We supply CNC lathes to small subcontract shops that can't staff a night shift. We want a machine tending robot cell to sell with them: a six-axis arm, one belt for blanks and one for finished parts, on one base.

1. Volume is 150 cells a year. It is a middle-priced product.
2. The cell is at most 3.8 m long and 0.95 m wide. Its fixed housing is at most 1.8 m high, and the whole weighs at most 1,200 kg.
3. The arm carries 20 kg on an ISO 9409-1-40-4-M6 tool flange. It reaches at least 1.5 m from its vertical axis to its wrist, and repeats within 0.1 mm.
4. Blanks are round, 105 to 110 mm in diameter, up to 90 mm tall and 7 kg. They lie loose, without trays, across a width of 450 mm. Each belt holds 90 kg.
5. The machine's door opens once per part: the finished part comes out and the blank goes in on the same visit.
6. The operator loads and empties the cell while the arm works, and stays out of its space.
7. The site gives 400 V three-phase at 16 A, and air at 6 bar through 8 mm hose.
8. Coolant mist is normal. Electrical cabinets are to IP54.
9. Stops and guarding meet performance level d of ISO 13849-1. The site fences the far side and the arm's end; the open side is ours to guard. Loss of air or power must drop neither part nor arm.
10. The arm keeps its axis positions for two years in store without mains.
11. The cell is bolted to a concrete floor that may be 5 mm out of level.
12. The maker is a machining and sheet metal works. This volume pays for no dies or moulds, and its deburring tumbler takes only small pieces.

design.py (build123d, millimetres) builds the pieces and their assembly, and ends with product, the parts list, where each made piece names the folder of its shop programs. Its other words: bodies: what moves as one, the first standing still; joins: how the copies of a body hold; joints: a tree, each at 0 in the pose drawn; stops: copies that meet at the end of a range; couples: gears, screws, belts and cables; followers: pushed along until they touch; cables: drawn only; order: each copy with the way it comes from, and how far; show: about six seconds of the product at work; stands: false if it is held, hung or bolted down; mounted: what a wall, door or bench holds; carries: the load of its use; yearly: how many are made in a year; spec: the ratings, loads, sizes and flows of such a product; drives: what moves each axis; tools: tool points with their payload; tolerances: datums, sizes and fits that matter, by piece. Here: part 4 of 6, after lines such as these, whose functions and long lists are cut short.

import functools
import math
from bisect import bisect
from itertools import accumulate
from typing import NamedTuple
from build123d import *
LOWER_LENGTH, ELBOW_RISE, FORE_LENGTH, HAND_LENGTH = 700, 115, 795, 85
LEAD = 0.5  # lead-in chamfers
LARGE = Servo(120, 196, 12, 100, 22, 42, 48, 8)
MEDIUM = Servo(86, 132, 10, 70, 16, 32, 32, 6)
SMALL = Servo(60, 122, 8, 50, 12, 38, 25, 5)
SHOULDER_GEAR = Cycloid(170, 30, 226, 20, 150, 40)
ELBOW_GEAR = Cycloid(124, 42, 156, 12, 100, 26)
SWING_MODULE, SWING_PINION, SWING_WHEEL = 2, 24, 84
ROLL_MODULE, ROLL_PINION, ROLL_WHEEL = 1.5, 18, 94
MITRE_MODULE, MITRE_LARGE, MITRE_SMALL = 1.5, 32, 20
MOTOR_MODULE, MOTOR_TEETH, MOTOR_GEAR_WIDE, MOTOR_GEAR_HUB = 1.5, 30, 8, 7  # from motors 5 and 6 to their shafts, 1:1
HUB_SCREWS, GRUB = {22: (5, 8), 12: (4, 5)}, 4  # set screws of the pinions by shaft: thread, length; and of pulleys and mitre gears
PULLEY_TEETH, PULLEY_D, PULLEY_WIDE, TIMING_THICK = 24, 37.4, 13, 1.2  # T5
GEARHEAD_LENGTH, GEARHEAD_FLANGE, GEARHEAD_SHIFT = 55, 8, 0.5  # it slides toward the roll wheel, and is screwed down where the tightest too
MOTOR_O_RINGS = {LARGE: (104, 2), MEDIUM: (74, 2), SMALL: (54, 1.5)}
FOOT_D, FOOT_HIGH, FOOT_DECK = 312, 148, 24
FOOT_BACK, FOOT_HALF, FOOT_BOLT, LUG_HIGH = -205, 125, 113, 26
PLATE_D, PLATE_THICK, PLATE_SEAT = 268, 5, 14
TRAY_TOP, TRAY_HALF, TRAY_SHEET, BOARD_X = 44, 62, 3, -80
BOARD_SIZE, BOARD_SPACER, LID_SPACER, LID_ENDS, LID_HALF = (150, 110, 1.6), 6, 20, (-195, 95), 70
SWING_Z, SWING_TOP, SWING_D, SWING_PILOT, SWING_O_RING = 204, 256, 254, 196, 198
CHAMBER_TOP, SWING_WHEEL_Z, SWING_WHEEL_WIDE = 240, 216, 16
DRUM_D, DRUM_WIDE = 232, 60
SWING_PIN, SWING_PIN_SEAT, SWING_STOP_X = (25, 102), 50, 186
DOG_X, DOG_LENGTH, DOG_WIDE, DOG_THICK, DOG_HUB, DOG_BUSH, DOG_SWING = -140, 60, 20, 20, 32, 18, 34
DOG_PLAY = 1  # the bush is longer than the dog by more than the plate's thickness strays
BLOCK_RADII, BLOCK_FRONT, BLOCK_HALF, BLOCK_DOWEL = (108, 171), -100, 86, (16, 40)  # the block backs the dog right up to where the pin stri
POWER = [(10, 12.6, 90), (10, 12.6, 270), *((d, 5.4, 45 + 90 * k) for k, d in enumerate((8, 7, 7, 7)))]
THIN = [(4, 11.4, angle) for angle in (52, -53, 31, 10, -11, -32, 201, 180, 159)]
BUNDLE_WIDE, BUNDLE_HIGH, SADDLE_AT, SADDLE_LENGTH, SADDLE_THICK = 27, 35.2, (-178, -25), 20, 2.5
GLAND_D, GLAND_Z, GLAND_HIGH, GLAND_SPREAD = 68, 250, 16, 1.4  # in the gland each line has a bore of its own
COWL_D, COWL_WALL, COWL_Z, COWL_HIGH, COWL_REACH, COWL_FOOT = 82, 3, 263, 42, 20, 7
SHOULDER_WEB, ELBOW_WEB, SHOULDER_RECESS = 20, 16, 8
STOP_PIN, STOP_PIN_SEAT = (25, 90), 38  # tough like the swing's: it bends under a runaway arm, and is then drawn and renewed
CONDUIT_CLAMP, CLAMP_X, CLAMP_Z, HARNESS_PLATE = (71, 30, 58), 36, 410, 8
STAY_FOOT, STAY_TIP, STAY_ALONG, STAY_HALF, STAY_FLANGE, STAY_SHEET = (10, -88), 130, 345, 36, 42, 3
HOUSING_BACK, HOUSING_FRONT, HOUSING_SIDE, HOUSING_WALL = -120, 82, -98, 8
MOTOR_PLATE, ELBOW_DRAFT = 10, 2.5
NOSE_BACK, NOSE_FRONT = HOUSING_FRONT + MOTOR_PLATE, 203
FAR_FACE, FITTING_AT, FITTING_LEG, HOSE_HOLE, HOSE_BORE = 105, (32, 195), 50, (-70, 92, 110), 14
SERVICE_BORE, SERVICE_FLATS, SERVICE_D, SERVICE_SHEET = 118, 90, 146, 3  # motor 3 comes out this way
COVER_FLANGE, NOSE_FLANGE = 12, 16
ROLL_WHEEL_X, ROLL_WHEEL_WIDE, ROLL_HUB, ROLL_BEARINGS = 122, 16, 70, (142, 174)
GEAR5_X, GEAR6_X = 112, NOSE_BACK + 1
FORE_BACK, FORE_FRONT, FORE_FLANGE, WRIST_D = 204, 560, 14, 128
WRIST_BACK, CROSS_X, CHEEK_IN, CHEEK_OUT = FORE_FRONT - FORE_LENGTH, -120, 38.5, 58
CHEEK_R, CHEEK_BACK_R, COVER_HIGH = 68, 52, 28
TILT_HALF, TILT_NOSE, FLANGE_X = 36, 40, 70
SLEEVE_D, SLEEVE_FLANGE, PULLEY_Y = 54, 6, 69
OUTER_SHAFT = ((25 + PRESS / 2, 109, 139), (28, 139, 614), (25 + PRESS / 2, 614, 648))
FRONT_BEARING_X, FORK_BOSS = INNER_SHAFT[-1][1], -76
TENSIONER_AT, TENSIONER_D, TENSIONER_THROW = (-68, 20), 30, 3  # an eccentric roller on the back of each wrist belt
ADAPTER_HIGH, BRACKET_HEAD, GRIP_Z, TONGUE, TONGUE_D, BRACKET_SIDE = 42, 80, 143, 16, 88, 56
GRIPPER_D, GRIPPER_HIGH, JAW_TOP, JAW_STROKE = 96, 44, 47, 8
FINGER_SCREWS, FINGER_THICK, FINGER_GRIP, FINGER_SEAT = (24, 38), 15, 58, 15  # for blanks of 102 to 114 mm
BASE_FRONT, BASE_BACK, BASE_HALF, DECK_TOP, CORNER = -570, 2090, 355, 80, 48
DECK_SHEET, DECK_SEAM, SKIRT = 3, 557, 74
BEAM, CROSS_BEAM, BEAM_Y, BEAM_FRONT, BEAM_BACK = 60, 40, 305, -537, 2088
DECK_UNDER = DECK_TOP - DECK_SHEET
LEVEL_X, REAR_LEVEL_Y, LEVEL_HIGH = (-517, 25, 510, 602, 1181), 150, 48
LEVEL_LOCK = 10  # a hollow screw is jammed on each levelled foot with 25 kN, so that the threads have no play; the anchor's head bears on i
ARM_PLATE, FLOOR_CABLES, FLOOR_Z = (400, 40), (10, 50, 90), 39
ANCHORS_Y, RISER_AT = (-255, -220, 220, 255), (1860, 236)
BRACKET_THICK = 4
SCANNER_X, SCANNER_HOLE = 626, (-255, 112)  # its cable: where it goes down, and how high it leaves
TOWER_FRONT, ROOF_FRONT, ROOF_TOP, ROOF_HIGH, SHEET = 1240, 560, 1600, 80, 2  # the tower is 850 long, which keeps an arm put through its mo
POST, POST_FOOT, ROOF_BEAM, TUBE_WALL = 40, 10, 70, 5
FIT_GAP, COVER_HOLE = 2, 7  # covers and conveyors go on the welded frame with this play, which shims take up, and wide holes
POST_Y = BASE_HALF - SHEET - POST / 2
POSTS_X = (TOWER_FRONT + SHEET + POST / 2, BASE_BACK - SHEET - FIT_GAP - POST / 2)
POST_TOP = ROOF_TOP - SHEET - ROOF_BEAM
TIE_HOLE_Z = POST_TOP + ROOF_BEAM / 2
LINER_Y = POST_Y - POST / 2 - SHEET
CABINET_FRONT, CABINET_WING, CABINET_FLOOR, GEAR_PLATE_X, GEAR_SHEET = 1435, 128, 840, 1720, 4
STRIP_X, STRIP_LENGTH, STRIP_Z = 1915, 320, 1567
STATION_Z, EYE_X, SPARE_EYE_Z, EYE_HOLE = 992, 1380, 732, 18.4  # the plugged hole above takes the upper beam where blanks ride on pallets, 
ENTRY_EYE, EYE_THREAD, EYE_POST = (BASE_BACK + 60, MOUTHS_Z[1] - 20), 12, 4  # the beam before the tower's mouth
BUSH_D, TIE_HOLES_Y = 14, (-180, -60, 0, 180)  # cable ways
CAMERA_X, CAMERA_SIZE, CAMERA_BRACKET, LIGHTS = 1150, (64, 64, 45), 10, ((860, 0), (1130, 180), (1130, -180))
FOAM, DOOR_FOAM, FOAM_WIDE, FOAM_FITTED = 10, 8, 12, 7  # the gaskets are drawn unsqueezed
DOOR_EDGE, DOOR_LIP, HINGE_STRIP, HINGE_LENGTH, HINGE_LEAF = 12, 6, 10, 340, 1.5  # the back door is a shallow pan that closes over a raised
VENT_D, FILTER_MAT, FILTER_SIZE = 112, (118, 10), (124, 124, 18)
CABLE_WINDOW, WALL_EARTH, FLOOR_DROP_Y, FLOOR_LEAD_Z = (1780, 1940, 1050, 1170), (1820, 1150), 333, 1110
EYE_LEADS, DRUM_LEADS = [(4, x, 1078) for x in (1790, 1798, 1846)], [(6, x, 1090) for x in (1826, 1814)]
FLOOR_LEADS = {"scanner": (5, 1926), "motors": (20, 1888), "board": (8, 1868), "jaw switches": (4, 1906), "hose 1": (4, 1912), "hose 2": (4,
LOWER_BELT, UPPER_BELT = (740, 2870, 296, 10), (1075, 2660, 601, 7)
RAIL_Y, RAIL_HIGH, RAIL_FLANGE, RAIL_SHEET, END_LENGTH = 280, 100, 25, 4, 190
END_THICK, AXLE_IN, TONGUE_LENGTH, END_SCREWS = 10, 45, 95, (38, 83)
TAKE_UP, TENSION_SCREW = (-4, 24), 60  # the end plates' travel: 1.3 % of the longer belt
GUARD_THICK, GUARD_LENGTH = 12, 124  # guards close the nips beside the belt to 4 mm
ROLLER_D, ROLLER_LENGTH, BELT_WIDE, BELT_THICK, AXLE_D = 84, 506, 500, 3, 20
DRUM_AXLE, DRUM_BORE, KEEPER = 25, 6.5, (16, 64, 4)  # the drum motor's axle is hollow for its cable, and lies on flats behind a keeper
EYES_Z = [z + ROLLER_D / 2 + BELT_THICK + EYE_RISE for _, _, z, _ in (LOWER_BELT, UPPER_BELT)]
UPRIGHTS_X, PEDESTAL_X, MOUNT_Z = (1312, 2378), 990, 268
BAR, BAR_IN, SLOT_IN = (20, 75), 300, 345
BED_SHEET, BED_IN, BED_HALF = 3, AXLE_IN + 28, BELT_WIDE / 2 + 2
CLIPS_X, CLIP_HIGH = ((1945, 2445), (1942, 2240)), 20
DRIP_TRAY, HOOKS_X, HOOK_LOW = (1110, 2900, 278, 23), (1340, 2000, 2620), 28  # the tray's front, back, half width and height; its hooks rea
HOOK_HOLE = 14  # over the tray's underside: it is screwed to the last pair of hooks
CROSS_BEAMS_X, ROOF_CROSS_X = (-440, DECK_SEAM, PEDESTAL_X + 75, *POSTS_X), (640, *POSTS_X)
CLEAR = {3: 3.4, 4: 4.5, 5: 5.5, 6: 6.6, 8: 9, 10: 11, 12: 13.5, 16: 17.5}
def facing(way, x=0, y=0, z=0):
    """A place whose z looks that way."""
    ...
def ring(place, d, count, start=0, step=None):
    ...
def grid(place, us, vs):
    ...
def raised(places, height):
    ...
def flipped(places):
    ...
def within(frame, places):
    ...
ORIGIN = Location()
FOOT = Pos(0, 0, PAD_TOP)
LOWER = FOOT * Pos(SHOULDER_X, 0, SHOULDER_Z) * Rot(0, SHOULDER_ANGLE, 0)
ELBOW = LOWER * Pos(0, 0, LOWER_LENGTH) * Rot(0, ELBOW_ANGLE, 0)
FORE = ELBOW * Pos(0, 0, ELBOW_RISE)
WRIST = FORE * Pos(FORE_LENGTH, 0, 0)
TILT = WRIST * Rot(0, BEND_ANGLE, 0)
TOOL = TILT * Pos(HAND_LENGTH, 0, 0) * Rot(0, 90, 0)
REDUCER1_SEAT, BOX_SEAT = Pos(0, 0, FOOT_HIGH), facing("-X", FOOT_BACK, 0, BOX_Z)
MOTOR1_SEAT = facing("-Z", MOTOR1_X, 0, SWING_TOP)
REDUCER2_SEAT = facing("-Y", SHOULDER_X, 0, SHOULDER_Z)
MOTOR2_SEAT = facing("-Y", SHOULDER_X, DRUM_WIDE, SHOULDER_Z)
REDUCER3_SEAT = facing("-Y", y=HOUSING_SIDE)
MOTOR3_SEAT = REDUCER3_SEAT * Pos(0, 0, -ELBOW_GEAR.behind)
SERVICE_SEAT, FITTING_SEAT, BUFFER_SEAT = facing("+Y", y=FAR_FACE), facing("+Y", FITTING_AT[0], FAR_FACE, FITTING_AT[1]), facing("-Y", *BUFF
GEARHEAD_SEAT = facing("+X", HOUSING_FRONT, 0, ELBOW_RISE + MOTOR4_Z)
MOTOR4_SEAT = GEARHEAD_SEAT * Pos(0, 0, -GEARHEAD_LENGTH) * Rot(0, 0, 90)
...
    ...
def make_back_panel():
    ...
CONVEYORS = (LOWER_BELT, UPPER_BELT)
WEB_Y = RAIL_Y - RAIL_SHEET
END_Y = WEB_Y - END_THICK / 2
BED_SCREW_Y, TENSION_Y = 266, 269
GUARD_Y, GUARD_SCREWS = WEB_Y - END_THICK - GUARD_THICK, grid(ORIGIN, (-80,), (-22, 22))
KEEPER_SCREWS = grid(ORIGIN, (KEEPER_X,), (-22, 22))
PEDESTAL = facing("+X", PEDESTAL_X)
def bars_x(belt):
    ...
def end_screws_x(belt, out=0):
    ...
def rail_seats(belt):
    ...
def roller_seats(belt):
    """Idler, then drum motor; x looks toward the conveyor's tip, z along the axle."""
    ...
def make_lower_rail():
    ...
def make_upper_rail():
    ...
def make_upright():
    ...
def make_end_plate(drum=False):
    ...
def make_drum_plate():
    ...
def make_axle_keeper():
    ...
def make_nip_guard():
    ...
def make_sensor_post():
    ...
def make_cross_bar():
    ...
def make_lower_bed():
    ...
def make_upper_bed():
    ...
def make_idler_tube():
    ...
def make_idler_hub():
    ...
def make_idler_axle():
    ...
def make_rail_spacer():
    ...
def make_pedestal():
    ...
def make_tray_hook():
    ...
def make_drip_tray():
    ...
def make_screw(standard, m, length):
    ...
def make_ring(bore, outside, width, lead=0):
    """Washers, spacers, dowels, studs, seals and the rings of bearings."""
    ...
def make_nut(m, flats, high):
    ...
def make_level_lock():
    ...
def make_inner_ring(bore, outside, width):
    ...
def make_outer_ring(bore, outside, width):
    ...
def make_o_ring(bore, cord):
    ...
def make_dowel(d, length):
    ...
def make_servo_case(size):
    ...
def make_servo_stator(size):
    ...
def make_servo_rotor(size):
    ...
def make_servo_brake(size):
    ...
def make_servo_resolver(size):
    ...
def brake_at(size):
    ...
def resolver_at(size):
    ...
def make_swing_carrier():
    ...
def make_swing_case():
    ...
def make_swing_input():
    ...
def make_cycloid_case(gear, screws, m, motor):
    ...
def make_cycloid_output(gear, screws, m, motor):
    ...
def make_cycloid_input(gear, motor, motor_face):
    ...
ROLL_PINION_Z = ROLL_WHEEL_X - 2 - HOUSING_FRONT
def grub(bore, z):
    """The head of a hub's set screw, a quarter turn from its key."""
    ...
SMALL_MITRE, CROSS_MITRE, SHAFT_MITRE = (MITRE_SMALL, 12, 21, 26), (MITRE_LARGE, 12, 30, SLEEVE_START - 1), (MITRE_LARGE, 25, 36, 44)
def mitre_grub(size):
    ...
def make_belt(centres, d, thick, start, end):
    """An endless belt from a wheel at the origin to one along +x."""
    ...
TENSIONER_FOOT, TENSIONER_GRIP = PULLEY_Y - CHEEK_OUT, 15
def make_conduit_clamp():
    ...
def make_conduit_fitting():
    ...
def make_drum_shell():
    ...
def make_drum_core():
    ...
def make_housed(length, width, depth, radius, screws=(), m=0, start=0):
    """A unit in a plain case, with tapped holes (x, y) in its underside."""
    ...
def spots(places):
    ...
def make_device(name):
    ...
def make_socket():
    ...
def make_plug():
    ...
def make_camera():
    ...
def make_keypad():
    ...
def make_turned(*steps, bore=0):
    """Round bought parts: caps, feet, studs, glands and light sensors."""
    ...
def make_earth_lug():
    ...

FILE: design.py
def make_fan():
    with BuildPart() as fan:
        add(make_housed(*FAN_SIZE, 4, spots(FAN_SCREWS), 4))
        rod(114, 0, FAN_SIZE[2], mode=Mode.SUBTRACT)
        rod(44, 3, FAN_SIZE[2])
        for strut in ring(ORIGIN, 78, 4, 45):
            pad(40, 5, 0, FAN_SIZE[2] - 4, FAN_SIZE[2], strut)
    return fan.part


@functools.cache
def make_cable_clip(d):
    with BuildPart() as clip:
        pad(20, 20, 3, 0, 3)
        pad(8, d + 4, 1, 3, CLIP_HIGH + d / 2 + 2)
        drilled([facing("+X", 4, 0, CLIP_HIGH)], d, 8)
    return clip.part


@functools.cache
def make_board_spacer(high):
    with BuildPart() as spacer:
        with BuildSketch(Plane.XY.offset(-high)):
            RegularPolygon(2.75, 6, major_radius=False)
        extrude(amount=high)
        rod(3, -high - 5, -high)
        drilled([ORIGIN], 3, min(8, high - 1.5))
    return spacer.part


def make_saddle():
    with BuildPart() as saddle:
        pad(SADDLE_LENGTH, BUNDLE_WIDE + 29, 3, 0, SADDLE_THICK)
        for grow, mode in ((SADDLE_THICK, Mode.ADD), (0, Mode.SUBTRACT)):
            with BuildSketch(Plane.YZ):
                with Locations((0, BUNDLE_HIGH - BUNDLE_WIDE / 2)):
                    Circle(BUNDLE_WIDE / 2 + grow)
                    Rectangle(BUNDLE_WIDE + 2 * grow, BUNDLE_HIGH - BUNDLE_WIDE / 2, align=(Align.CENTER, Align.MAX))
            extrude(amount=SADDLE_LENGTH / 2, both=True, mode=mode)
        cleared(SADDLE_SCREWS, 4, SADDLE_THICK)
    return saddle.part


def gland_bore(line):
    _, r, angle = line
    return Rot(0, 0, angle) * Pos(0, GLAND_SPREAD * r)


def make_harness_gland():
    with BuildPart() as gland:  # its halves and their screws in one
        turned(stepped(0, (GLAND_D + 0.3, 0, GLAND_HIGH - 4), (GLAND_D + 6, GLAND_HIGH - 4, GLAND_HIGH)), lead=1)
        for line in POWER + THIN:
            drilled([gland_bore(line)], line[0], 0, GLAND_HIGH)
    return gland.part


CELL_FLOOR = 4 - CELL[1]


def make_cell_holder():
    with BuildPart() as holder:  # without its contact springs and seals
        pad(50, 50, 5, 0, 4)
        turned(stepped(0, (CELL_BORE - 0.2, CELL_FLOOR - 3, 0), (42, 0, 14)))
        turned(stepped(0, (CELL[0] + 0.5, CELL_FLOOR, 4), (36, 4, 14)), mode=Mode.SUBTRACT)
        cleared(CELL_SCREWS, 4, 4)
    return holder.part


SCANNER_AXIS = facing("+Y", z=60)


def make_scanner_body():
    with BuildPart() as scanner:
        rod(116, 66, 150, [SCANNER_AXIS])
        pad(112, 84, 0, 4, 56, Pos(0, 108))
        boss(116, 84, 150, 164, [SCANNER_AXIS])
        pad(130, 200, 0, -20, 4, Pos(0, 100), mode=Mode.SUBTRACT)
        drilled(flipped(raised(SCANNER_SCREWS, 4)), 5, 10)
    return scanner.part


def make_scanner_hood():
    with BuildPart() as hood:
        turned([(0, 8), (92, 8), (96, 12), (104, 66), (0, 66)], SCANNER_AXIS)
    return hood.part


def make_station():
    with BuildPart() as station:
        with BuildSketch():
            SlotOverall(156, 30, rotation=90)
        extrude(amount=12)
        fillet(station.edges().group_by(Axis.Z)[-1], 4)
        rod(18, 12, 15, grid(ORIGIN, (0,), (-34, -8)))
        turned(stepped(0, (16, 12, 16), (28, 16, 22)), Pos(0, 26))  # stop button
        cleared(STATION_SCREWS, 4, 12)
    return station.part


@functools.cache
def make_hinge_leaf(way):
    """One leaf of a continuous hinge along z: way -1 is the fixed one."""
    with BuildPart() as leaf:
        pad(18.6, HINGE_LEAF, 0, -HINGE_LENGTH / 2, HINGE_LENGTH / 2, Pos(way * 12.6, SHEET + HINGE_LEAF / 2))
        for start, end in ((-170, -102), (-34, 34), (102, 170)) if way < 0 else ((-101.9, -34.1), (34.1, 101.9)):
            rod(6, start, end)
            pad(2.4, SHEET + 1.5, 0, start, end, Pos(way * 2.2, SHEET / 2 + 0.75))
    return leaf.part


@functools.cache
def make_lock_cam(grip=SHEET):
    """grip: from the door's face to the back of the sheet that it catches."""
    nose, ramp = Pos(40, 0, grip + 0.1), 4.5
    arm = max(13, nose.position.Z + ramp)
    with BuildPart() as cam:
        rod(11.9, -5, arm + 4)
        pad(62, 22, 6, arm, arm + 3, Pos(20, 0))
        rod(20, ramp, arm + 1 - grip, [nose])
        with Locations(nose):  # its 30 degree ramp draws the door onto the gasket
            Cone(2, 10, ramp, align=(Align.CENTER, Align.CENTER, Align.MIN))
        pad(8, 2, 0, -5, -2, mode=Mode.SUBTRACT)
    return cam.part


def make_gasket(outline, inner, thick=FOAM):
    with BuildPart() as gasket:
        band(outline, inner, inner + FOAM_WIDE, thick)
    return gasket.part


def make_louvre():
    with BuildPart() as louvre:  # its grille, which snaps off for a new mat, is drawn in one with its frame
        add(make_housed(*FILTER_SIZE, 6))
        rod(FILTER_MAT[0], 0, FILTER_MAT[1], mode=Mode.SUBTRACT)
        with BuildPart(mode=Mode.SUBTRACT):
            for slot in grid(Pos(0, 0, FILTER_SIZE[2] - 4), (0,), range(-48, 49, 12)):
                pad(VENT_D, 6, 0, -10, 10, slot * Rot(45, 0, 0))
            rod(VENT_D - 2, FILTER_MAT[1], FILTER_SIZE[2], mode=Mode.INTERSECT)
        cleared(flipped(FAN_SCREWS), 4, FILTER_SIZE[2])
    return louvre.part


def make_cable_entry(far):
    x0, x1, z0, z1 = CABLE_WINDOW
    holes = [(d, Pos(x, z)) for d, x, z in EYE_LEADS + DRUM_LEADS * far + [(4, WALL_EARTH[0] + LUG_REACH, WALL_EARTH[1])]]
    for d, x in list(FLOOR_LEADS.values()) * far:  # the thick ones are in their bend here
        slant = math.asin(max(0, 1 - (FLOOR_DROP_Y - LINER_Y - SHEET) / (3.5 * d)))
        holes.append((d, Pos(x, FLOOR_LEAD_Z - 3.5 * d * (1 - math.cos(slant))) * Rot(-math.degrees(slant), 0, 0)))
    with BuildPart() as plate:
        prism(oblong(x0 - 0.15, x1 + 0.15, z0 - 0.15, z1 + 0.15), 0, SHEET, radius=15)
        prism(oblong(x0 - 6, x1 + 6, z0 - 6, z1 + 6), -SHEET, 0, radius=21)
        for d, hole in holes:
            drilled([hole], d, 20, 20)
    return plate.part


# ---------------------------------------------------------------- where everything stands
def spun(teeth):
    """Half a tooth's turn, which brings a gap opposite the mating tooth."""
    return Rot(0, 0, 180 / teeth)


REDUCER1, REDUCER2, REDUCER3 = FOOT * REDUCER1_SEAT, FOOT * REDUCER2_SEAT, ELBOW * REDUCER3_SEAT
REDUCER5, REDUCER6, GEARHEAD = WRIST * REDUCER5_SEAT, TILT * REDUCER6_SEAT, ELBOW * GEARHEAD_SEAT

LARGE_MOTORS, MOTOR3 = within(FOOT, [MOTOR1_SEAT, MOTOR2_SEAT]), ELBOW * MOTOR3_SEAT
SMALL_MOTORS = within(ELBOW, [MOTOR4_SEAT, MOTOR5_SEAT, MOTOR6_SEAT])
ROTOR1, ROLL_PINION_SHAFT = LARGE_MOTORS[0] * spun(SWING_PINION), GEARHEAD * spun(ROLL_PINION)
PINIONS = ROTOR1 * Pos(0, 0, SWING_TOP - SWING_WHEEL_Z - 19), ROLL_PINION_SHAFT * Pos(0, 0, ROLL_PINION_Z)
SHAFTS = FORE * facing("+X")
SLEEVES = within(WRIST, SLEEVE_SEATS)
STUBS = [SLEEVES[0] * spun(MITRE_LARGE), SLEEVES[1] * spun(MITRE_SMALL), TILT * facing("-Y")]
APEX = SHAFTS * Pos(0, 0, FORE_LENGTH + CROSS_X) * Rot(0, 180, 180)
TURN_INPUT = REDUCER6 * spun(MITRE_SMALL)
# The gears of motors 5 and 6 pass through the motors' seats, so each motor goes in with its gear on.
MOTOR_GEARS = [SMALL_MOTORS[1] * Pos(0, 0, GEAR5_X - HOUSING_FRONT), SMALL_MOTORS[2] * facing("-Z", z=GEAR6_X + MOTOR_GEAR_WIDE - HOUSING_FRONT), SHAFTS * facing("-Z", z=GEAR6_X + MOTOR_GEAR_WIDE)]
SHAFT_GEAR, SMALL_MITRES = SHAFTS * facing("-Z", z=GEAR5_X + MOTOR_GEAR_WIDE), [APEX, STUBS[1], STUBS[2], TURN_INPUT * Pos(0, 0, -TILT_NOSE)]
# Each wrist belt slides on slack over a plain pulley, a flanged one guides it, and the roller is then turned against it.
PULLEYS, FLANGED_PULLEYS = raised(STUBS[:2], PULLEY_Y), [STUBS[2] * Pos(0, 0, PULLEY_Y), REDUCER5 * Pos(0, 0, CHEEK_OUT - PULLEY_Y - PULLEY_WIDE)]
TENSIONERS = [WRIST * cheek * TENSIONER for cheek in CHEEKS]
CONDUIT_CLAMPS, HOSE_CLIP = [FOOT * CLAMP_SEATS[0], LOWER * CLAMP_SEATS[1]], WRIST * CHEEKS[0] * Pos(-95, 0, COVER_HIGH)
STOP_PINS = [FOOT * SWING_STOP_SEAT, LOWER * SHOULDER_STOP_SEAT]
LID_SCREWS = within(FOOT * LID * Pos(BOARD_X, 0), BOARD_SCREWS)
GRIPPERS = within(TOOL, GRIPPER_SEATS)
JAW_PLACES = [gripper * jaw for gripper in GRIPPERS for jaw in JAWS]
IDLERS, DRUMS = zip(*(roller_seats(belt) for belt in CONVEYORS))
ROLLERS = [*IDLERS, *DRUMS]
KEEPERS = [drum * Rot(turn, 0, 0) * Pos(0, 0, WEB_Y) for turn in (0, 180) for drum in DRUMS]
IDLER_ENDS = [idler * Rot(turn, 0, 0) * Pos(0, 0, ROLLER_LENGTH / 2) for idler in IDLERS for turn in (0, 180)]
BARS = [Pos(x, 0, belt[2]) for belt in CONVEYORS for x in bars_x(belt)]
MOUNTS = [facing(way, x, side * RAIL_Y, MOUNT_Z) for way, side in (("-Y", -1), ("+Y", 1)) for x in POSTS_X]
EYES = [facing(way, EYE_X, side * (LINER_Y + SHEET), z) for way, side in (("-Y", -1), ("+Y", 1)) for z in EYES_Z]
ENTRY_EYES = [facing(way, ENTRY_EYE[0], side * (RAIL_Y + EYE_POST), ENTRY_EYE[1]) for way, side in (("-Y", -1), ("+Y", 1))]
SPARE_EYES = [facing(way, EYE_X, side * LINER_Y, SPARE_EYE_Z) for way, side in (("+Y", -1), ("-Y", 1))]
TRAY_HOOKS = [facing(way, x, side * (RAIL_Y + DECK_SHEET), LOWER_BELT[2] - RAIL_HIGH / 2) * Rot(0, 0, turn) for way, side, turn in (("+Y", -1, 180), ("-Y", 1, 0)) for x in HOOKS_X]
DRIP_SCREWS = flipped([hook * Pos(0, DECK_SHEET + HOOK_HOLE - HOOK_LOW) for hook in TRAY_HOOKS[2::3]])
BUSHES = [*grid(facing("+X", POSTS_X[0] + POST / 2), TIE_HOLES_Y, (TIE_HOLE_Z,)), facing("+Y", STRIP_X, -TIE_HALF, STRIP_Z), facing("+Y", POSTS_X[1], -LINER_Y, STATION_Z)]
GROMMETS = [Pos(SCANNER_X, SCANNER_HOLE[0], DECK_TOP), facing("+Y", SCANNER_X, -BASE_HALF, SCANNER_HOLE[1]), ELBOW * facing("+Y", *HOSE_HOLE)]
CLIPS = [facing("+Y", x, RAIL_Y, belt[2]) for belt, xs in zip(CONVEYORS, CLIPS_X) for x in xs]
on_rails = lambda spots_of: [seat * Rot(180, 0, 0) * spot for side in (0, 1) for belt in CONVEYORS for seat in [rail_seats(belt)[side]] for spot in spots_of(belt)]
CAP, BUTTON = "ISO4762", "ISO7380"

# Screws: standard, thread, length, and the places of their heads. Those in the arm and the gripper are of class 12.9, and set in thread locker, which also seals them.
SCREWS = {
    "Deck screw": (BUTTON, 6, 12, raised(DECK_SCREWS, DECK_SHEET)),
    "Drip tray screw": (BUTTON, 4, 10, DRIP_SCREWS),
    "Tower bolt": (CAP, 10, 30, raised(TOWER_ANCHORS, POST_FOOT)),
    "Pedestal bolt": (CAP, 10, 25, raised(PEDESTAL_ANCHORS, DECK_SHEET)),
    "Wall screw": (BUTTON, 5, 12, [p * Pos(0, 0, SHEET * (1 + (p.position.X > POSTS_X[1]))) for p in WALL_SCREWS]),
    "Roof screw": (BUTTON, 5, 10, raised(ROOF_SCREWS, SHEET)),
    "Ceiling screw": (BUTTON, 5, 10, raised(CEILING_SCREWS, SHEET)),
    "Camera screw": (CAP, 4, 16, raised(within(CAMERA, CAMERA_SCREWS), CAMERA_BRACKET)),
    "Lamp screw": (BUTTON, 4, 8, raised([lamp * screw for lamp in LAMPS for screw in LAMP_SCREWS], SHEET)),
    "Controller screw": (CAP, 6, 12, raised(within(CONTROLLER, CONTROLLER_SCREWS), SHEET)),
    "Device screw": (CAP, 4, 8, raised(DEVICE_SCREWS, 3)),
    "Filter screw": (BUTTON, 4, 25, [vent * screw for vent in (FAN, OUTLET) for screw in raised(FAN_SCREWS, SHEET + FILTER_SIZE[2])]),
    "Panel screw": (CAP, 4, 10, raised(within(MAIN_SWITCH, SWITCH_SCREWS), SHEET)),
    "Station screw": (BUTTON, 4, 20, raised(within(STATION, STATION_SCREWS), 12)),
    "Bracket screw": (BUTTON, 6, 12, raised(within(SCANNER, BRACKET_SCREWS), BRACKET_THICK)),
    "Scanner screw": (CAP, 5, 12, flipped(within(SCANNER, SCANNER_SCREWS))),
    "Bed screw": (BUTTON, 5, 10, [screw for bar in BARS for screw in grid(bar * Pos(0, 0, BAR[1] / 2 + BED_SHEET), (0,), (-BED_SCREW_Y, BED_SCREW_Y))]),
    "Rail screw": (BUTTON, 6, 16, on_rails(lambda belt: grid(ORIGIN, bars_x(belt), (-20, 20)))),
    "End plate screw": (BUTTON, 8, 12, on_rails(lambda belt: grid(ORIGIN, end_screws_x(belt), (0,)))),
    "Axle screw": (CAP, 6, 30, [idler * facing("+X", AXLE_D / 2, 0, z) for idler in IDLERS for z in (-END_Y, END_Y)]),
    "Keeper screw": (BUTTON, 5, 12, [keeper * screw for keeper in KEEPERS for screw in raised(KEEPER_SCREWS, KEEPER[2])]),
    "Guard screw": (BUTTON, 5, 20, [roller * Rot(turn, 0, 0) * screw for turn in (0, 180) for roller in ROLLERS for screw in raised(GUARD_SCREWS, -GUARD_Y)]),
    "Tension screw": (CAP, 6, TENSION_SCREW, [facing("+X", belt[0] + END_LENGTH + TONGUE_LENGTH + TENSION_SCREW, y, belt[2]) for belt in CONVEYORS for y in (-TENSION_Y, TENSION_Y)]),
    "Mounting screw": (CAP, 10, 55, raised(MOUNTS, LINER_Y - RAIL_Y + SHEET + TUBE_WALL)),
    "Foot bolt": (CAP, 16, 70, within(FOOT, raised(FOOT_BOLTS, LUG_HIGH + 3))),
    "Carrier screw": (CAP, 8, 40, within(REDUCER1, raised(CARRIER_SCREWS, FOOT_DECK + 1.6))),
    "Bottom screw": (CAP, 6, 16, within(FOOT, raised(PLATE_SCREWS, PLATE_THICK))),
    "Tray screw": (CAP, 5, 12, within(FOOT, raised(TRAY_SCREWS, TRAY_SHEET))),
    "Lid screw": (BUTTON, 3, 8, raised(LID_SCREWS, TRAY_SHEET)),
    "Saddle screw": (BUTTON, 4, 6, within(FOOT * SADDLE, raised(SADDLE_SCREWS, SADDLE_THICK))),
    "Holder screw": (CAP, 4, 10, within(FOOT * CELL_SEAT, raised(CELL_SCREWS, 4))),
    "Box screw": (CAP, 6, 30, within(FOOT, raised(BOX_SCREWS, 20))),
    "Socket screw": (CAP, 4, 10, [FOOT * place * screw for place in SOCKETS + [KEYPAD] for screw in raised(SOCKET_SCREWS, 4)]),
    "Plug screw": (CAP, 4, 25, within(FOOT, raised(SOCKETS, HOOD[2]))),
    "Dog screw": (CAP, 12, 40, [FOOT * DOG_SEAT * Pos(0, 0, DOG_THICK + DOG_PLAY + 2.5)]),
    "Block screw": (CAP, 12, 35, within(REDUCER1, raised(BLOCK_SCREWS, DOG_THICK))),
    "Cowl screw": (BUTTON, 5, 14, within(FOOT, raised(COWL_SCREWS, COWL_FOOT))),
    "Harness plate screw": (CAP, 6, 20, within(FOOT * HARNESS_PLATE_SEAT, raised(HARNESS_PLATE_SCREWS, HARNESS_PLATE))),
    "Stay screw": (CAP, 8, 16, within(LOWER * STAY_SEAT, raised(STAY_SCREWS, STAY_SHEET + 1.6))),
    "Plate clamp screw": (CAP, 6, 65, within(CONDUIT_CLAMPS[0], raised(CLAMP_SCREWS, CONDUIT_CLAMP[2]))),
    "Stay clamp screw": (CAP, 6, 70, within(CONDUIT_CLAMPS[1], raised(CLAMP_SCREWS, CONDUIT_CLAMP[2]))),
    "Fitting screw": (CAP, 5, 14, within(ELBOW * FITTING_SEAT, raised(FITTING_SCREWS, 5))),
    "Service cover screw": (BUTTON, 5, 12, within(ELBOW * SERVICE_SEAT, raised(SERVICE_SCREWS, SERVICE_SHEET))),
    "Case screw": (CAP, 10, 35, within(FOOT, raised(CASE_SCREWS, 18))),
    "Wheel screw": (CAP, 5, 25, within(FOOT, raised(WHEEL_SCREWS, SWING_WHEEL_Z + SWING_WHEEL_WIDE))),
    "Swing motor screw": (CAP, 8, 20, within(LARGE_MOTORS[0], raised(motor_screws(LARGE), LARGE.flange))),
    "Large motor screw": (CAP, 8, 25, within(LARGE_MOTORS[1], raised(motor_screws(LARGE), LARGE.flange))),
    "Swing pinion screw": ("ISO4026", *HUB_SCREWS[LARGE.shaft], [PINIONS[0] * hub_screw(LARGE.shaft)]),
    "Roll pinion screw": ("ISO4026", *HUB_SCREWS[SMALL.shaft], [PINIONS[1] * hub_screw(SMALL.shaft)]),
    "Motor gear screw": ("ISO4026", *HUB_SCREWS[SMALL.shaft], [gear * hub_screw(SMALL.shaft, MOTOR_GEAR_HUB) for gear in MOTOR_GEARS]),
    "Pulley screw": ("ISO4026", GRUB, GRUB, [pulley * grub(12, PULLEY_WIDE / 2) for pulley in PULLEYS + FLANGED_PULLEYS]),
    "Tensioner screw": (CAP, 6, 25, [stud * Pos(TENSIONER_THROW, 0, TENSIONER_GRIP) for stud in TENSIONERS]),
    "Mitre screw": ("ISO4026", GRUB, GRUB, [gear * mitre_grub(SMALL_MITRE) for gear in SMALL_MITRES] + [STUBS[0] * mitre_grub(CROSS_MITRE), APEX * mitre_grub(SHAFT_MITRE)]),
    "Oil plug": ("ISO4026", 10, 10, within(FOOT, SWING_PLUGS + [SWING_DRAIN]) + within(ELBOW, CASE_PLUGS) + within(WRIST, WRIST_PLUGS)),  # set in thread sealant
    "Elbow oil plug": ("ISO4026", 8, 8, within(REDUCER3, ELBOW_PLUGS)),  # set in thread sealant
    "Shoulder reducer screw": (CAP, 8, 35, within(REDUCER2, raised(REDUCER2_SCREWS, SHOULDER_GEAR.flange_thick))),
    "Shoulder screw": (CAP, 12, 40, within(LOWER * SHOULDER_FACE, raised(SHOULDER_SCREWS, SHOULDER_WEB))),
    "Shoulder cap screw": (BUTTON, 5, 10, within(LOWER * SHOULDER_CAP, raised(SHOULDER_CAP_SCREWS, 3))),
    "Elbow screw": (CAP, 8, 30, within(LOWER * ELBOW_FACE, raised(ELBOW_SCREWS, ELBOW_WEB))),
    "Elbow cap screw": (BUTTON, 4, 10, within(LOWER * ELBOW_CAP, raised(ELBOW_CAP_SCREWS, 3))),
    "Elbow reducer screw": (CAP, 6, 25, within(REDUCER3, raised(REDUCER3_SCREWS, ELBOW_GEAR.flange_thick))),
    "Medium motor screw": (CAP, 6, 20, within(MOTOR3, raised(motor_screws(MEDIUM), MEDIUM.flange))),
    "Small motor screw": (CAP, 5, 16, [motor * screw for motor in SMALL_MOTORS for screw in raised(motor_screws(SMALL), SMALL.flange)]),
    "Gearhead screw": (CAP, 5, 16, within(GEARHEAD, raised(GEARHEAD_SCREWS, GEARHEAD_FLANGE))),
    "Cover screw": (CAP, 6, 25, within(ELBOW, raised(COVER_SCREWS, COVER_FLANGE + 1.6))),
    "Gear case screw": (CAP, 6, 40, within(ELBOW, raised(NOSE_SCREWS, MOTOR_PLATE + NOSE_FLANGE))),
    "Roll screw": (CAP, 6, 90, within(FORE * facing("-X", ROLL_WHEEL_X + ROLL_RECESS), ROLL_SCREWS)),
    "Wrist screw": (CAP, 8, 30, within(FORE, raised(WRIST_SCREWS, FORE_FLANGE))),
    "Sleeve screw": (CAP, 4, 16, [sleeve * screw for sleeve in SLEEVES for screw in raised(SLEEVE_SCREWS, SLEEVE_FLANGE)]),
    "Bend reducer screw": (CAP, 4, 16, within(REDUCER5, raised(REDUCER5_SCREWS, 6))),
    "Cheek screw": (CAP, 4, 16, [WRIST * cheek * screw for cheek in CHEEKS for screw in raised(CHEEK_SCREWS, 8)]),
    "Tilt screw": (CAP, 5, 16, within(TILT * TILT_SEAT, raised(TILT_SCREWS, TILT_WEB))),
    "Turn reducer screw": (CAP, 4, 30, within(REDUCER6, raised(REDUCER6_SCREWS, 23))),
    "Flange screw": (CAP, 4, 16, within(TOOL, raised(FLANGE_SCREWS, -6))),
    "Tool screw": (CAP, 6, 90, within(TOOL, raised(TOOL_SCREWS, BRACKET_HEAD))),
    "Gripper screw": (CAP, 6, 35, [gripper * screw for gripper in GRIPPERS for screw in raised(GRIPPER_SCREWS, 24)]),
    "Finger screw": (CAP, 4, 16, [screw for jaw in JAW_PLACES for screw in grid(jaw * Pos(0, 0, JAW_TOP + 10), FINGER_SCREWS, (0,))]),
}

# Ball bearings: name in the catalogue, (bore, outside, width), and the places of their rings
BEARINGS = {
    "Idler bearing": ("BEARING 6204", (20, 47, 14), raised(IDLER_ENDS, -14)),
    "Roll bearing": ("angular contact ball bearing 71914 AC, 70 x 100 x 16, 25 degrees, C0 32 kN, paired back to back for a tilting moment of 1150 Nm", (70, 100, 16), [SHAFTS * Pos(0, 0, x) for x in ROLL_BEARINGS]),
    "Outer shaft rear bearing": ("BEARING 6805", (25, 37, 7), [SHAFTS * Pos(0, 0, ROLL_WHEEL_X + ROLL_RECESS)]),
    "Outer shaft front bearing": ("BEARING 6005", (25, 47, 12), [SHAFTS * Pos(0, 0, FORE_FRONT + 54)]),
    "Inner shaft bearing": ("BEARING 6801", (12, 21, 5), [SHAFTS * Pos(0, 0, NOSE_BACK - 5)]),
    "Inner shaft front bearing": ("BEARING 6800", (10, 19, 5), [SHAFTS * Pos(0, 0, FRONT_BEARING_X)]),
    "Stub bearing": ("BEARING 6901", (12, 24, 6), [sleeve * Pos(0, 0, y) for sleeve, start in zip(SLEEVES, (SLEEVE_START, SLEEVE_START, TRUNNION_START)) for y in (start, CHEEK_OUT)]),
    "Tilt bearing": ("ball bearing 6808, 40 x 52 x 7", (40, 52, 7), [SLEEVES[2] * Pos(0, 0, TILT_HALF - 7)]),
}

# Spacers, which lead a hub's thrust into the inner ring of a bearing: (bore, outside, length), and their places
SPACERS = {
    "Idler spacer": ((AXLE_D, 26, 13), IDLER_ENDS),
    "Shaft gear spacer": ((25, 28, 5), [APEX * Pos(0, 0, SHAFT_MITRE[3]), SHAFT_GEAR * Pos(0, 0, -MOTOR_GEAR_HUB - 5)]),
    "Collar spacer": ((12, 15, 8), [STUBS[2] * Pos(0, 0, TRUNNION_START + 6)]),
    "Dog bush": ((12, DOG_BUSH, DOG_THICK + DOG_PLAY), [FOOT * DOG_SEAT]),
    "Stub spacer": ((12, 15, 5), raised(STUBS, PULLEY_Y - 5) + [STUBS[1] * Pos(0, 0, SMALL_MITRE[3] + z) for z in (0, 5)]),
    "Shim": ((12, 15, 1), [SHAFTS * Pos(0, 0, NOSE_BACK), STUBS[0] * Pos(0, 0, CROSS_MITRE[3]), *(STUBS[2] * Pos(0, 0, SMALL_MITRE[3] + z) for z in (0, 1))]),
}

# Lip seals of the oil baths in gear case and wrist: (shaft, outside, width), and their places
SEALS = {
    "Hub seal": ((28, 38, 7), [SHAFTS * Pos(0, 0, ROLL_WHEEL_X + ROLL_HUB_LENGTH - 7)]),
    "Shaft seal": ((14, 20, 3), [SHAFTS * Pos(0, 0, OUTER_SHAFT[0][1])]),
    "Pilot seal": ((28, 42, 7), [SHAFTS * Pos(0, 0, FORE_FRONT + 45)]),
    "Stub seal": ((14, 21, 3), raised(SLEEVES, CHEEK_OUT - 5)),
}


def seals(name):
    size, places = SEALS[name]
    return several(places, make_ring(*size, 0.3))


def spacers(name):
    (bore, *size), places = SPACERS[name]
    return several(places, make_ring(bore + 0.05, *size))


def screws(name):
    *size, places = SCREWS[name]
    return [place * make_screw(*size) for place in places]


def rings(name, make):
    _, size, places = BEARINGS[name]
    return [place * make(*size) for place in places]


def several(places, piece):
    return [place * piece for place in places]


if __name__ == "__main__":
    assembly = Compound(children=[
        *several(grid(Pos(0, 0, DECK_UNDER), (0,), (-BEAM_Y, BEAM_Y)), make_side_beam()),  # Side beam
        *several(grid(Pos(0, 0, DECK_UNDER), CROSS_BEAMS_X, (0,)), make_cross_beam()),  # Cross beam
        Pos(0, 0, DECK_UNDER - ARM_PLATE[1]) * make_arm_plate(),  # Arm plate-1
        Pos(0, 0, DECK_UNDER) * make_arm_pad(),  # Arm pad-1
        *several(LEVELS, make_turned((50, 0, 8), (20, 8, LEVEL_HIGH), bore=CLEAR[10])),  # Levelling foot
        *several(raised(LEVELS, LEVEL_HIGH + LEVEL_LOCK), make_level_lock()),  # Foot lock screw
        DECK * make_front_deck(),  # Front deck-1
        DECK * make_rear_deck(),  # Rear deck-1
        *several(raised(LEVELS, DECK_TOP), make_turned((40.4, -2.5, 0), (43, 0, 1))),  # Deck cap
        Pos(*RISER_AT, DECK_TOP) * make_turned((70.4, -DECK_SHEET, 0), (78, 0, 2), bore=62),  # Deck grommet-1
        *several(GROMMETS, make_turned((BUSH_D + 0.3, -3, 0), (18, 0, 1.5), bore=9)),  # Grommet
        *several(FEEDS, make_turned((FEED_BORE + 0.3, -DECK_SHEET, 0), (30, 0, 1.5), bore=20.4)),  # Feed grommet
        *several(BUSHES, make_turned((BUSH_D + 0.3, -POST, 0), (18, 0, 1.5), bore=5)),  # Cable bush
        *several(flipped(raised(within(SCANNER, BRACKET_SCREWS), -DECK_SHEET)), make_turned((8.7, -0.9, 0), (11, 0, 4), bore=6)),  # Clinch nut
        SCANNER * make_scanner_bracket(),  # Scanner bracket-1
        SCANNER * make_scanner_body(),  # Scanner-1
        SCANNER * make_scanner_hood(),  # Scanner hood-1
        SCANNER * SCANNER_AXIS * Pos(-14, 14, 164) * make_turned((44, 0, 10)),  # Scanner plug-1
        *several(POSTS, make_post()),  # Post
        *several(raised(POSTS, DECK_TOP), make_post_foot()),  # Post foot
        *several(grid(Pos(0, 0, POST_TOP + ROOF_BEAM / 2), (0,), (-POST_Y, POST_Y)), make_roof_beam()),  # Roof beam
        *several(grid(Pos(0, 0, POST_TOP + ROOF_BEAM / 2), ROOF_CROSS_X, (0,)), make_roof_tie()),  # Roof tie
        CAMERA * Rot(180, 0, 0) * make_camera_bracket(),  # Camera bracket-1
        LINERS[0] * make_near_liner(),  # Near liner-1
        LINERS[1] * make_far_liner(),  # Far liner-1
        *several(SPARE_EYES, make_turned((EYE_HOLE + 0.3, -SHEET, 0), (23, 0, 1.5))),  # Liner cap
        LINERS[0] * make_cable_entry(False),  # Near cable entry-1
        LINERS[1] * make_cable_entry(True),  # Far cable entry-1
        COLLAR * make_service_collar(),  # Service collar-1
        COLLAR * Pos(0, 0, -FOAM_FITTED) * make_gasket(round_service_window, 0),  # Service gasket-1
        CABINET_TOP * make_cabinet_top(),  # Cabinet top-1
        *several(raised(TOP_HOLES[:-1], POST_TOP), make_turned((BUSH_D + 0.3, -SHEET, 0), (18, 0, 1.5), bore=5)),  # Top grommet
        TOP_HOLES[-1] * Pos(0, 0, POST_TOP) * make_turned((BUSH_D + 0.3, -SHEET, 0), (18, 0, 1.5), bore=4),  # Earth grommet-1
        RIM * make_cabinet_rim(),  # Cabinet rim-1
        BACK_PANEL * Pos(0, 0, -FOAM) * make_gasket(round_rim_opening, 1),  # Panel gasket-1
        facing("-X", CABINET_FRONT) * make_cabinet_front(),  # Cabinet front-1
        Pos(0, 0, CABINET_FLOOR) * make_cabinet_floor(),  # Cabinet floor-1
        GEAR_PLATE * make_gear_plate(),  # Gear plate-1
        BACK_PANEL * make_back_panel(),  # Back panel-1
        BACK_PANEL * Pos(0, 0, 9) * make_mouth_apron(),  # Mouth apron-1
        BACK_PANEL * make_mouth_guard(),  # Mouth guard-1
        BACK_PANEL * make_gap_guard(),  # Gap guard-1
        WALLS[0] * make_near_wall(),  # Near wall-1
        WALLS[1] * make_far_wall(),  # Far wall-1
        *several(raised([p for p in WALL_SCREWS if p.position.X > POSTS_X[1]], -FIT_GAP) + raised(DRIP_SCREWS, -DECK_SHEET - FIT_GAP), make_ring(CLEAR[5], 18, FIT_GAP)),  # Wall shim
        DOOR_SEATS[0] * facing("+Y") * make_upper_door(),  # Upper door-1
        DOOR_SEATS[1] * facing("+Y") * make_lower_door(),  # Lower door-1

        BACK_DOOR * make_back_door(),  # Back door-1
        BACK_DOOR * Pos(0, 0, SHEET) * make_gasket(round_back_doorway, 2, DOOR_FOAM),  # Door gasket-1
        BACK_DOOR * Pos(0, 0, BACK_DOOR_OUT - DOOR_LIP) * make_door_lip(),  # Door lip-1
        BACK_DOOR * Pos(-14, 0, BACK_DOOR_OUT - HINGE_STRIP) * make_hinge_strip(),  # Hinge strip-1
        PENDANT_HOLDER * make_pendant_holder(),  # Pendant holder-1
        *several(DOOR_SEATS, make_hinge_leaf(-1)),  # Hinge fixed leaf
        *several(DOOR_SEATS, make_hinge_leaf(1)),  # Hinge moving leaf
        *several(LOCK_SEATS, make_turned((24, -4, SHEET), (30, SHEET, 12), bore=12)),  # Lock
        *several(raised(LOCK_SEATS, -4), make_ring(24, 29, 4, LEAD)),  # Lock nut
        *several(LOCK_SEATS[:2], make_lock_cam()),  # Lock cam
        LOCK_SEATS[2] * make_lock_cam(BACK_DOOR_OUT + SHEET),  # Back lock cam-1
        *several([seat * Pos(34, 110, SHEET) for seat in LOCK_SEATS[:2]], make_door_stop()),  # Door stop
        facing("-Y", POSTS_X[1], -BASE_HALF, MOUNT_Z) * make_turned((14.3, -SHEET, 0), (20, 0, 2)),  # Wall cap-1
        ROOF * make_roof(),  # Roof-1
        CEILING * make_ceiling(),  # Ceiling-1
        STRIP * make_housed(STRIP_LENGTH, 24, 5, 3),  # Status light-1
        STATION * make_station(),  # Button station-1
        CAMERA * make_camera(),  # Camera-1
        CAMERA * Pos(0, 0, CAMERA_SIZE[2]) * make_turned((25.4, -4, 0), (30, 0, 10)),  # Lens-1
        *several(flipped(LAMPS), make_housed(200, 200, 16, 6, spots(LAMP_SCREWS), 4)),  # Lamp
        *several(EYES + ENTRY_EYES, make_turned((18, -EYE_THREAD, 0), (22, 0, 24))),  # Light sensor
        *several(raised(EYES, -SHEET - 4) + raised(ENTRY_EYES, -EYE_POST - 4), make_ring(18, 24, 4, LEAD)),  # Sensor nut
        CONTROLLER * make_housed(*CONTROLLER_SIZE, 6, spots(CONTROLLER_SCREWS), 6),  # Controller-1
        *several(DEVICE_SEATS["Power supply"], make_device("Power supply")),  # Power supply
        *several(DEVICE_SEATS["Safety relay"], make_device("Safety relay")),  # Safety relay
        *several(DEVICE_SEATS["Contactor"], make_device("Contactor")),  # Contactor
        *several(DEVICE_SEATS["Inverter"], make_device("Inverter")),  # Inverter
        *several(DEVICE_SEATS["Vision computer"], make_device("Vision computer")),  # Vision computer
        *several(DEVICE_SEATS["Valve block"], make_device("Valve block")),  # Valve block
        *several(DEVICE_SEATS["Terminal block"], make_device("Terminal block")),  # Terminal block
        MAIN_SWITCH * make_housed(66, 66, 30, 8, spots(SWITCH_SCREWS), 4),  # Main switch-1
        PENDANT * make_housed(*PENDANT_SIZE, 30),  # Touch panel-1
        *several(PANEL_SOCKETS, make_turned((25, -12, 0), (32, 0, 4), (27, 4, 20))),  # Panel socket
        INLET * make_turned((25, -12, 0), (34, 0, 24), bore=13),  # Mains gland-1
        *several(raised([INLET, *PANEL_SOCKETS], -SHEET - 6), make_ring(25, 33, 6, LEAD)),  # Gland nut
        AIR_INLET * make_turned((14, -12, 0), (19, 0, 18), bore=8),  # Air inlet-1
        AIR_INLET * Pos(0, 0, -SHEET - 4) * make_ring(14, 20, 4, LEAD),  # Inlet nut-1
        FAN * make_fan(),  # Fan-1
        *several(FILTERS, make_louvre()),  # Louvre
        *several(FILTERS, make_ring(0, *FILTER_MAT)),  # Filter mat
        *several(flipped(within(OUTLET, FAN_SCREWS)), make_turned((5.4, -0.9, 0), (7.9, 0, 2), bore=4)),  # Filter nut
        *several(EARTH_POINTS, make_turned((14, 0, EARTH_COLLAR), (5, EARTH_COLLAR, 12))),  # Earth stud
        *several(EARTH_LUGS, make_earth_lug()),  # Earth lug
        *several(raised(EARTH_LUGS, 1), make_ring(5.3, 10, 1)),  # Earth lock washer
        *several(raised(EARTH_LUGS, 2), make_nut(5, 8, 4.7)),  # Earth nut
        PEDESTAL * make_pedestal(),  # Pedestal-1
        Pos(0, 0, LOWER_BELT[2] - RAIL_HIGH / 2 - HOOK_LOW + DECK_SHEET) * make_drip_tray(),  # Drip tray-1
        *several(TRAY_HOOKS, make_tray_hook()),  # Tray hook
        *several(flipped(raised(DRIP_SCREWS, -DECK_SHEET - FIT_GAP - SHEET)), make_turned((5.4, -0.9, 0), (7.9, 0, 2), bore=4)),  # Tray nut
        *several(rail_seats(LOWER_BELT), make_lower_rail()),  # Lower rail
        *several(rail_seats(UPPER_BELT), make_upper_rail()),  # Upper rail
        *several([Pos(x, y) for y in (12 - RAIL_Y, RAIL_Y - 12) for x in UPRIGHTS_X], make_upright()),  # Upright
        *several([facing("-Y", ENTRY_EYE[0], y, ENTRY_EYE[1]) for y in (-RAIL_Y, RAIL_Y + EYE_POST)], make_sensor_post()),  # Sensor post
        *several(BARS, make_cross_bar()),  # Cross bar
        Pos(0, 0, LOWER_BELT[2] + BAR[1] / 2) * make_lower_bed(),  # Lower bed-1
        Pos(0, 0, UPPER_BELT[2] + BAR[1] / 2) * make_upper_bed(),  # Upper bed-1
        *several([idler * Pos(0, 0, z) for idler in IDLERS for z in (-END_Y, END_Y)], make_end_plate()),  # End plate
        *several([drum * Pos(0, 0, z) for drum in DRUMS for z in (-END_Y, END_Y)], make_drum_plate()),  # Drum plate
        *several(KEEPERS, make_axle_keeper()),  # Axle keeper
        *several([roller * Pos(0, 0, side * (GUARD_Y + GUARD_THICK / 2)) for roller in ROLLERS for side in (-1, 1)], make_nip_guard()),  # Nip guard
        *several(IDLERS, make_idler_tube()),  # Idler tube
        *several(IDLER_ENDS, make_idler_hub()),  # Idler hub
        *several(IDLERS, make_idler_axle()),  # Idler axle
        *spacers("Idler spacer"),  # Idler spacer
        *rings("Idler bearing", make_inner_ring),  # Idler bearing inner
        *rings("Idler bearing", make_outer_ring),  # Idler bearing outer
        *several(DRUMS, make_drum_shell()),  # Drum shell
        *several(DRUMS, make_drum_core()),  # Drum motor
        DRUMS[0] * Rot(0, 0, 180) * make_belt(LOWER_BELT[1] - LOWER_BELT[0] - 2 * AXLE_IN, ROLLER_D, BELT_THICK, -BELT_WIDE / 2, BELT_WIDE / 2),  # Lower belt-1
        DRUMS[1] * Rot(0, 0, 180) * make_belt(UPPER_BELT[1] - UPPER_BELT[0] - 2 * AXLE_IN, ROLLER_D, BELT_THICK, -BELT_WIDE / 2, BELT_WIDE / 2),  # Upper belt-1
        *several(MOUNTS, make_rail_spacer()),  # Rail spacer
        *several(raised(MOUNTS, LINER_Y - RAIL_Y - FIT_GAP), make_ring(CLEAR[10], 28, FIT_GAP)),  # Rail shim
        *several(flipped(raised(MOUNTS, -RAIL_SHEET)), make_nut(10, 17, 8)),  # Weld nut
        *several(CLIPS, make_cable_clip(6)),  # Cable clip
        FOOT * make_foot(),  # Foot-1
        *several(within(FOOT, raised(FOOT_DOWELS, -12)), make_ring(0, 10, 24, 0.8)),  # Foot dowel
        *several(within(FOOT, raised(FOOT_BOLTS, LUG_HIGH)), make_ring(17, 30, 3)),  # Foot washer
        *several(within(REDUCER1, raised(CARRIER_SCREWS, FOOT_DECK)), make_ring(8.4, 16, 1.6)),  # Carrier washer
        FOOT * facing("-Z", z=PLATE_SEAT) * make_bottom_plate(),  # Bottom plate-1
        FOOT * Pos(0, 0, PLATE_SEAT + 2) * make_o_ring(220, 5),  # Bottom O-ring-1
        FOOT * TRAY * make_board_tray(),  # Board tray-1
        *several(within(FOOT * BOARD_SEAT, BOARD_SCREWS), make_board_spacer(BOARD_SPACER)),  # Board spacer
        FOOT * BOARD_SEAT * make_measuring_board(),  # Measuring board-1
        *several(LID_SCREWS, make_board_spacer(LID_SPACER)),  # Lid spacer
        FOOT * LID * make_board_lid(),  # Board lid-1
        FOOT * SADDLE * make_saddle(),  # Harness saddle-1
        FOOT * make_connector_box(),  # Connector box-1
        *several(within(FOOT, SOCKETS), make_socket()),  # Socket
        *several(within(FOOT, raised(SOCKETS, 4)), make_plug()),  # Plug
        FOOT * KEYPAD * make_keypad(),  # Brake keypad-1
        FOOT * CELL_SEAT * make_cell_holder(),  # Cell holder-1
        FOOT * CELL_SEAT * Pos(0, 0, CELL_FLOOR) * make_ring(0, *CELL, 1),  # Backup cell-1
        FOOT * CELL_SEAT * make_turned((36, 4, 14), (42, 14, 18)),  # Cell cap-1
        FOOT * DOG_SEAT * make_stop_dog(),  # Stop dog-1
        *spacers("Dog bush"),  # Dog bush
        FOOT * DOG_SEAT * Pos(0, 0, DOG_THICK + DOG_PLAY) * make_ring(13, 24, 2.5),  # Dog washer-1
        REDUCER1 * make_stop_block(),  # Stop block-1
        *several(within(REDUCER1, raised(BLOCK_DOWELS, DOG_THICK - BLOCK_DOWEL[1])), make_dowel(*BLOCK_DOWEL)),  # Block dowel
        STOP_PINS[0] * Pos(0, 0, -SWING_PIN_SEAT) * make_swing_stop_pin(),  # Swing stop pin-1
        STOP_PINS[1] * Pos(0, 0, -STOP_PIN_SEAT) * make_stop_pin(),  # Stop pin-1
        STOP_PINS[1] * Pos(0, 0, 20) * make_ring(24, 36, 30, 1),  # Shoulder buffer-1
        FOOT * GLAND_SEAT * make_harness_gland(),  # Harness gland-1
        FOOT * make_cable_cowl(),  # Cable cowl-1
        FOOT * HARNESS_PLATE_SEAT * make_harness_plate(),  # Harness plate-1
        LOWER * STAY * make_harness_stay(),  # Harness stay-1
        *several(within(LOWER * STAY_SEAT, raised(STAY_SCREWS, STAY_SHEET)), make_ring(8.4, 16, 1.6)),  # Stay washer
        *several(CONDUIT_CLAMPS, make_conduit_clamp()),  # Conduit clamp
        *several(flipped(within(CONDUIT_CLAMPS[1], raised(CLAMP_SCREWS, -STAY_SHEET))), make_nut(6, 10, 5.2)),  # Clamp nut
        REDUCER1 * make_swing_carrier(),  # Swing reducer carrier-1
        REDUCER1 * make_swing_case(),  # Swing reducer case-1
        REDUCER1 * make_swing_input(),  # Swing reducer input-1
        FOOT * Pos(0, 0, SWING_Z - 0.75) * make_o_ring(SWING_O_RING, 2),  # Swing O-ring-1
        FOOT * Pos(0, 0, SWING_WHEEL_Z) * make_swing_wheel(),  # Swing wheel-1
        PINIONS[0] * make_swing_pinion(),  # Swing pinion-1
        FOOT * make_swing_frame(),  # Swing frame-1
        FOOT * Pos(0, 0, CHAMBER_TOP) * make_ring(58, 72, 8, LEAD),  # Swing seal-1
        *several(LARGE_MOTORS, make_servo_case(LARGE)),  # Large motor case
        *several(LARGE_MOTORS, make_servo_stator(LARGE)),  # Large motor stator
        *several([ROTOR1, LARGE_MOTORS[1]], make_servo_rotor(LARGE)),  # Large motor rotor
        *several([motor * brake_at(LARGE) for motor in LARGE_MOTORS], make_servo_brake(LARGE)),  # Large motor brake
        *several([motor * resolver_at(LARGE) for motor in LARGE_MOTORS], make_servo_resolver(LARGE)),  # Large motor resolver
        *several(raised(LARGE_MOTORS, -0.75), make_o_ring(*MOTOR_O_RINGS[LARGE])),  # Motor O-ring
        REDUCER2 * make_cycloid_case(SHOULDER_GEAR, REDUCER2_SCREWS, 8, LARGE),  # Shoulder reducer case-1
        LOWER * facing("-Y") * make_cycloid_output(SHOULDER_GEAR, SHOULDER_SCREWS, 12, LARGE),  # Shoulder reducer output-1
        REDUCER2 * make_cycloid_input(SHOULDER_GEAR, LARGE, -DRUM_WIDE),  # Shoulder reducer input-1
        REDUCER2 * Pos(0, 0, 0.75) * make_o_ring(SHOULDER_GEAR.body, 2),  # Shoulder O-ring-1
        LOWER * make_lower_arm(),  # Lower arm-1
        LOWER * SHOULDER_CAP * make_shoulder_cap(),  # Shoulder cap-1
        LOWER * ELBOW_CAP * make_elbow_cap(),  # Elbow cap-1
        REDUCER3 * make_cycloid_case(ELBOW_GEAR, REDUCER3_SCREWS, 6, MEDIUM),  # Elbow reducer case-1
        LOWER * ELBOW_FACE * Pos(0, 0, -ELBOW_GEAR.ahead) * make_cycloid_output(ELBOW_GEAR, ELBOW_SCREWS, 8, MEDIUM),  # Elbow reducer output-1
        REDUCER3 * make_cycloid_input(ELBOW_GEAR, MEDIUM, -ELBOW_GEAR.behind),  # Elbow reducer input-1
        REDUCER3 * Pos(0, 0, 0.75) * make_o_ring(ELBOW_GEAR.body, 2),  # Elbow O-ring-1
        MOTOR3 * make_servo_case(MEDIUM),  # Medium motor case-1
        MOTOR3 * make_servo_stator(MEDIUM),  # Medium motor stator-1
        MOTOR3 * make_servo_rotor(MEDIUM),  # Medium motor rotor-1
        MOTOR3 * brake_at(MEDIUM) * make_servo_brake(MEDIUM),  # Medium motor brake-1
        MOTOR3 * resolver_at(MEDIUM) * make_servo_resolver(MEDIUM),  # Medium motor resolver-1
        MOTOR3 * Pos(0, 0, -0.75) * make_o_ring(*MOTOR_O_RINGS[MEDIUM]),  # Medium O-ring-1
        ELBOW * make_elbow_housing(),  # Elbow housing-1
        ELBOW * SERVICE_SEAT * make_service_cover(),  # Service cover-1
        ELBOW * FITTING_SEAT * make_conduit_fitting(),  # Conduit fitting-1
        ELBOW * make_rear_cover(),  # Rear cover-1
        *several(within(ELBOW, raised(COVER_SCREWS, COVER_FLANGE)), make_ring(6.4, 12, 1.6)),  # Cover washer
        ELBOW * MOTOR_PLATE_SEAT * make_motor_plate(),  # Motor plate-1
        *several(within(ELBOW, raised(NOSE_DOWELS, -8)), make_ring(0, 6, 26, 0.6)),  # Plate dowel
        ELBOW * make_gear_case(),  # Gear case-1
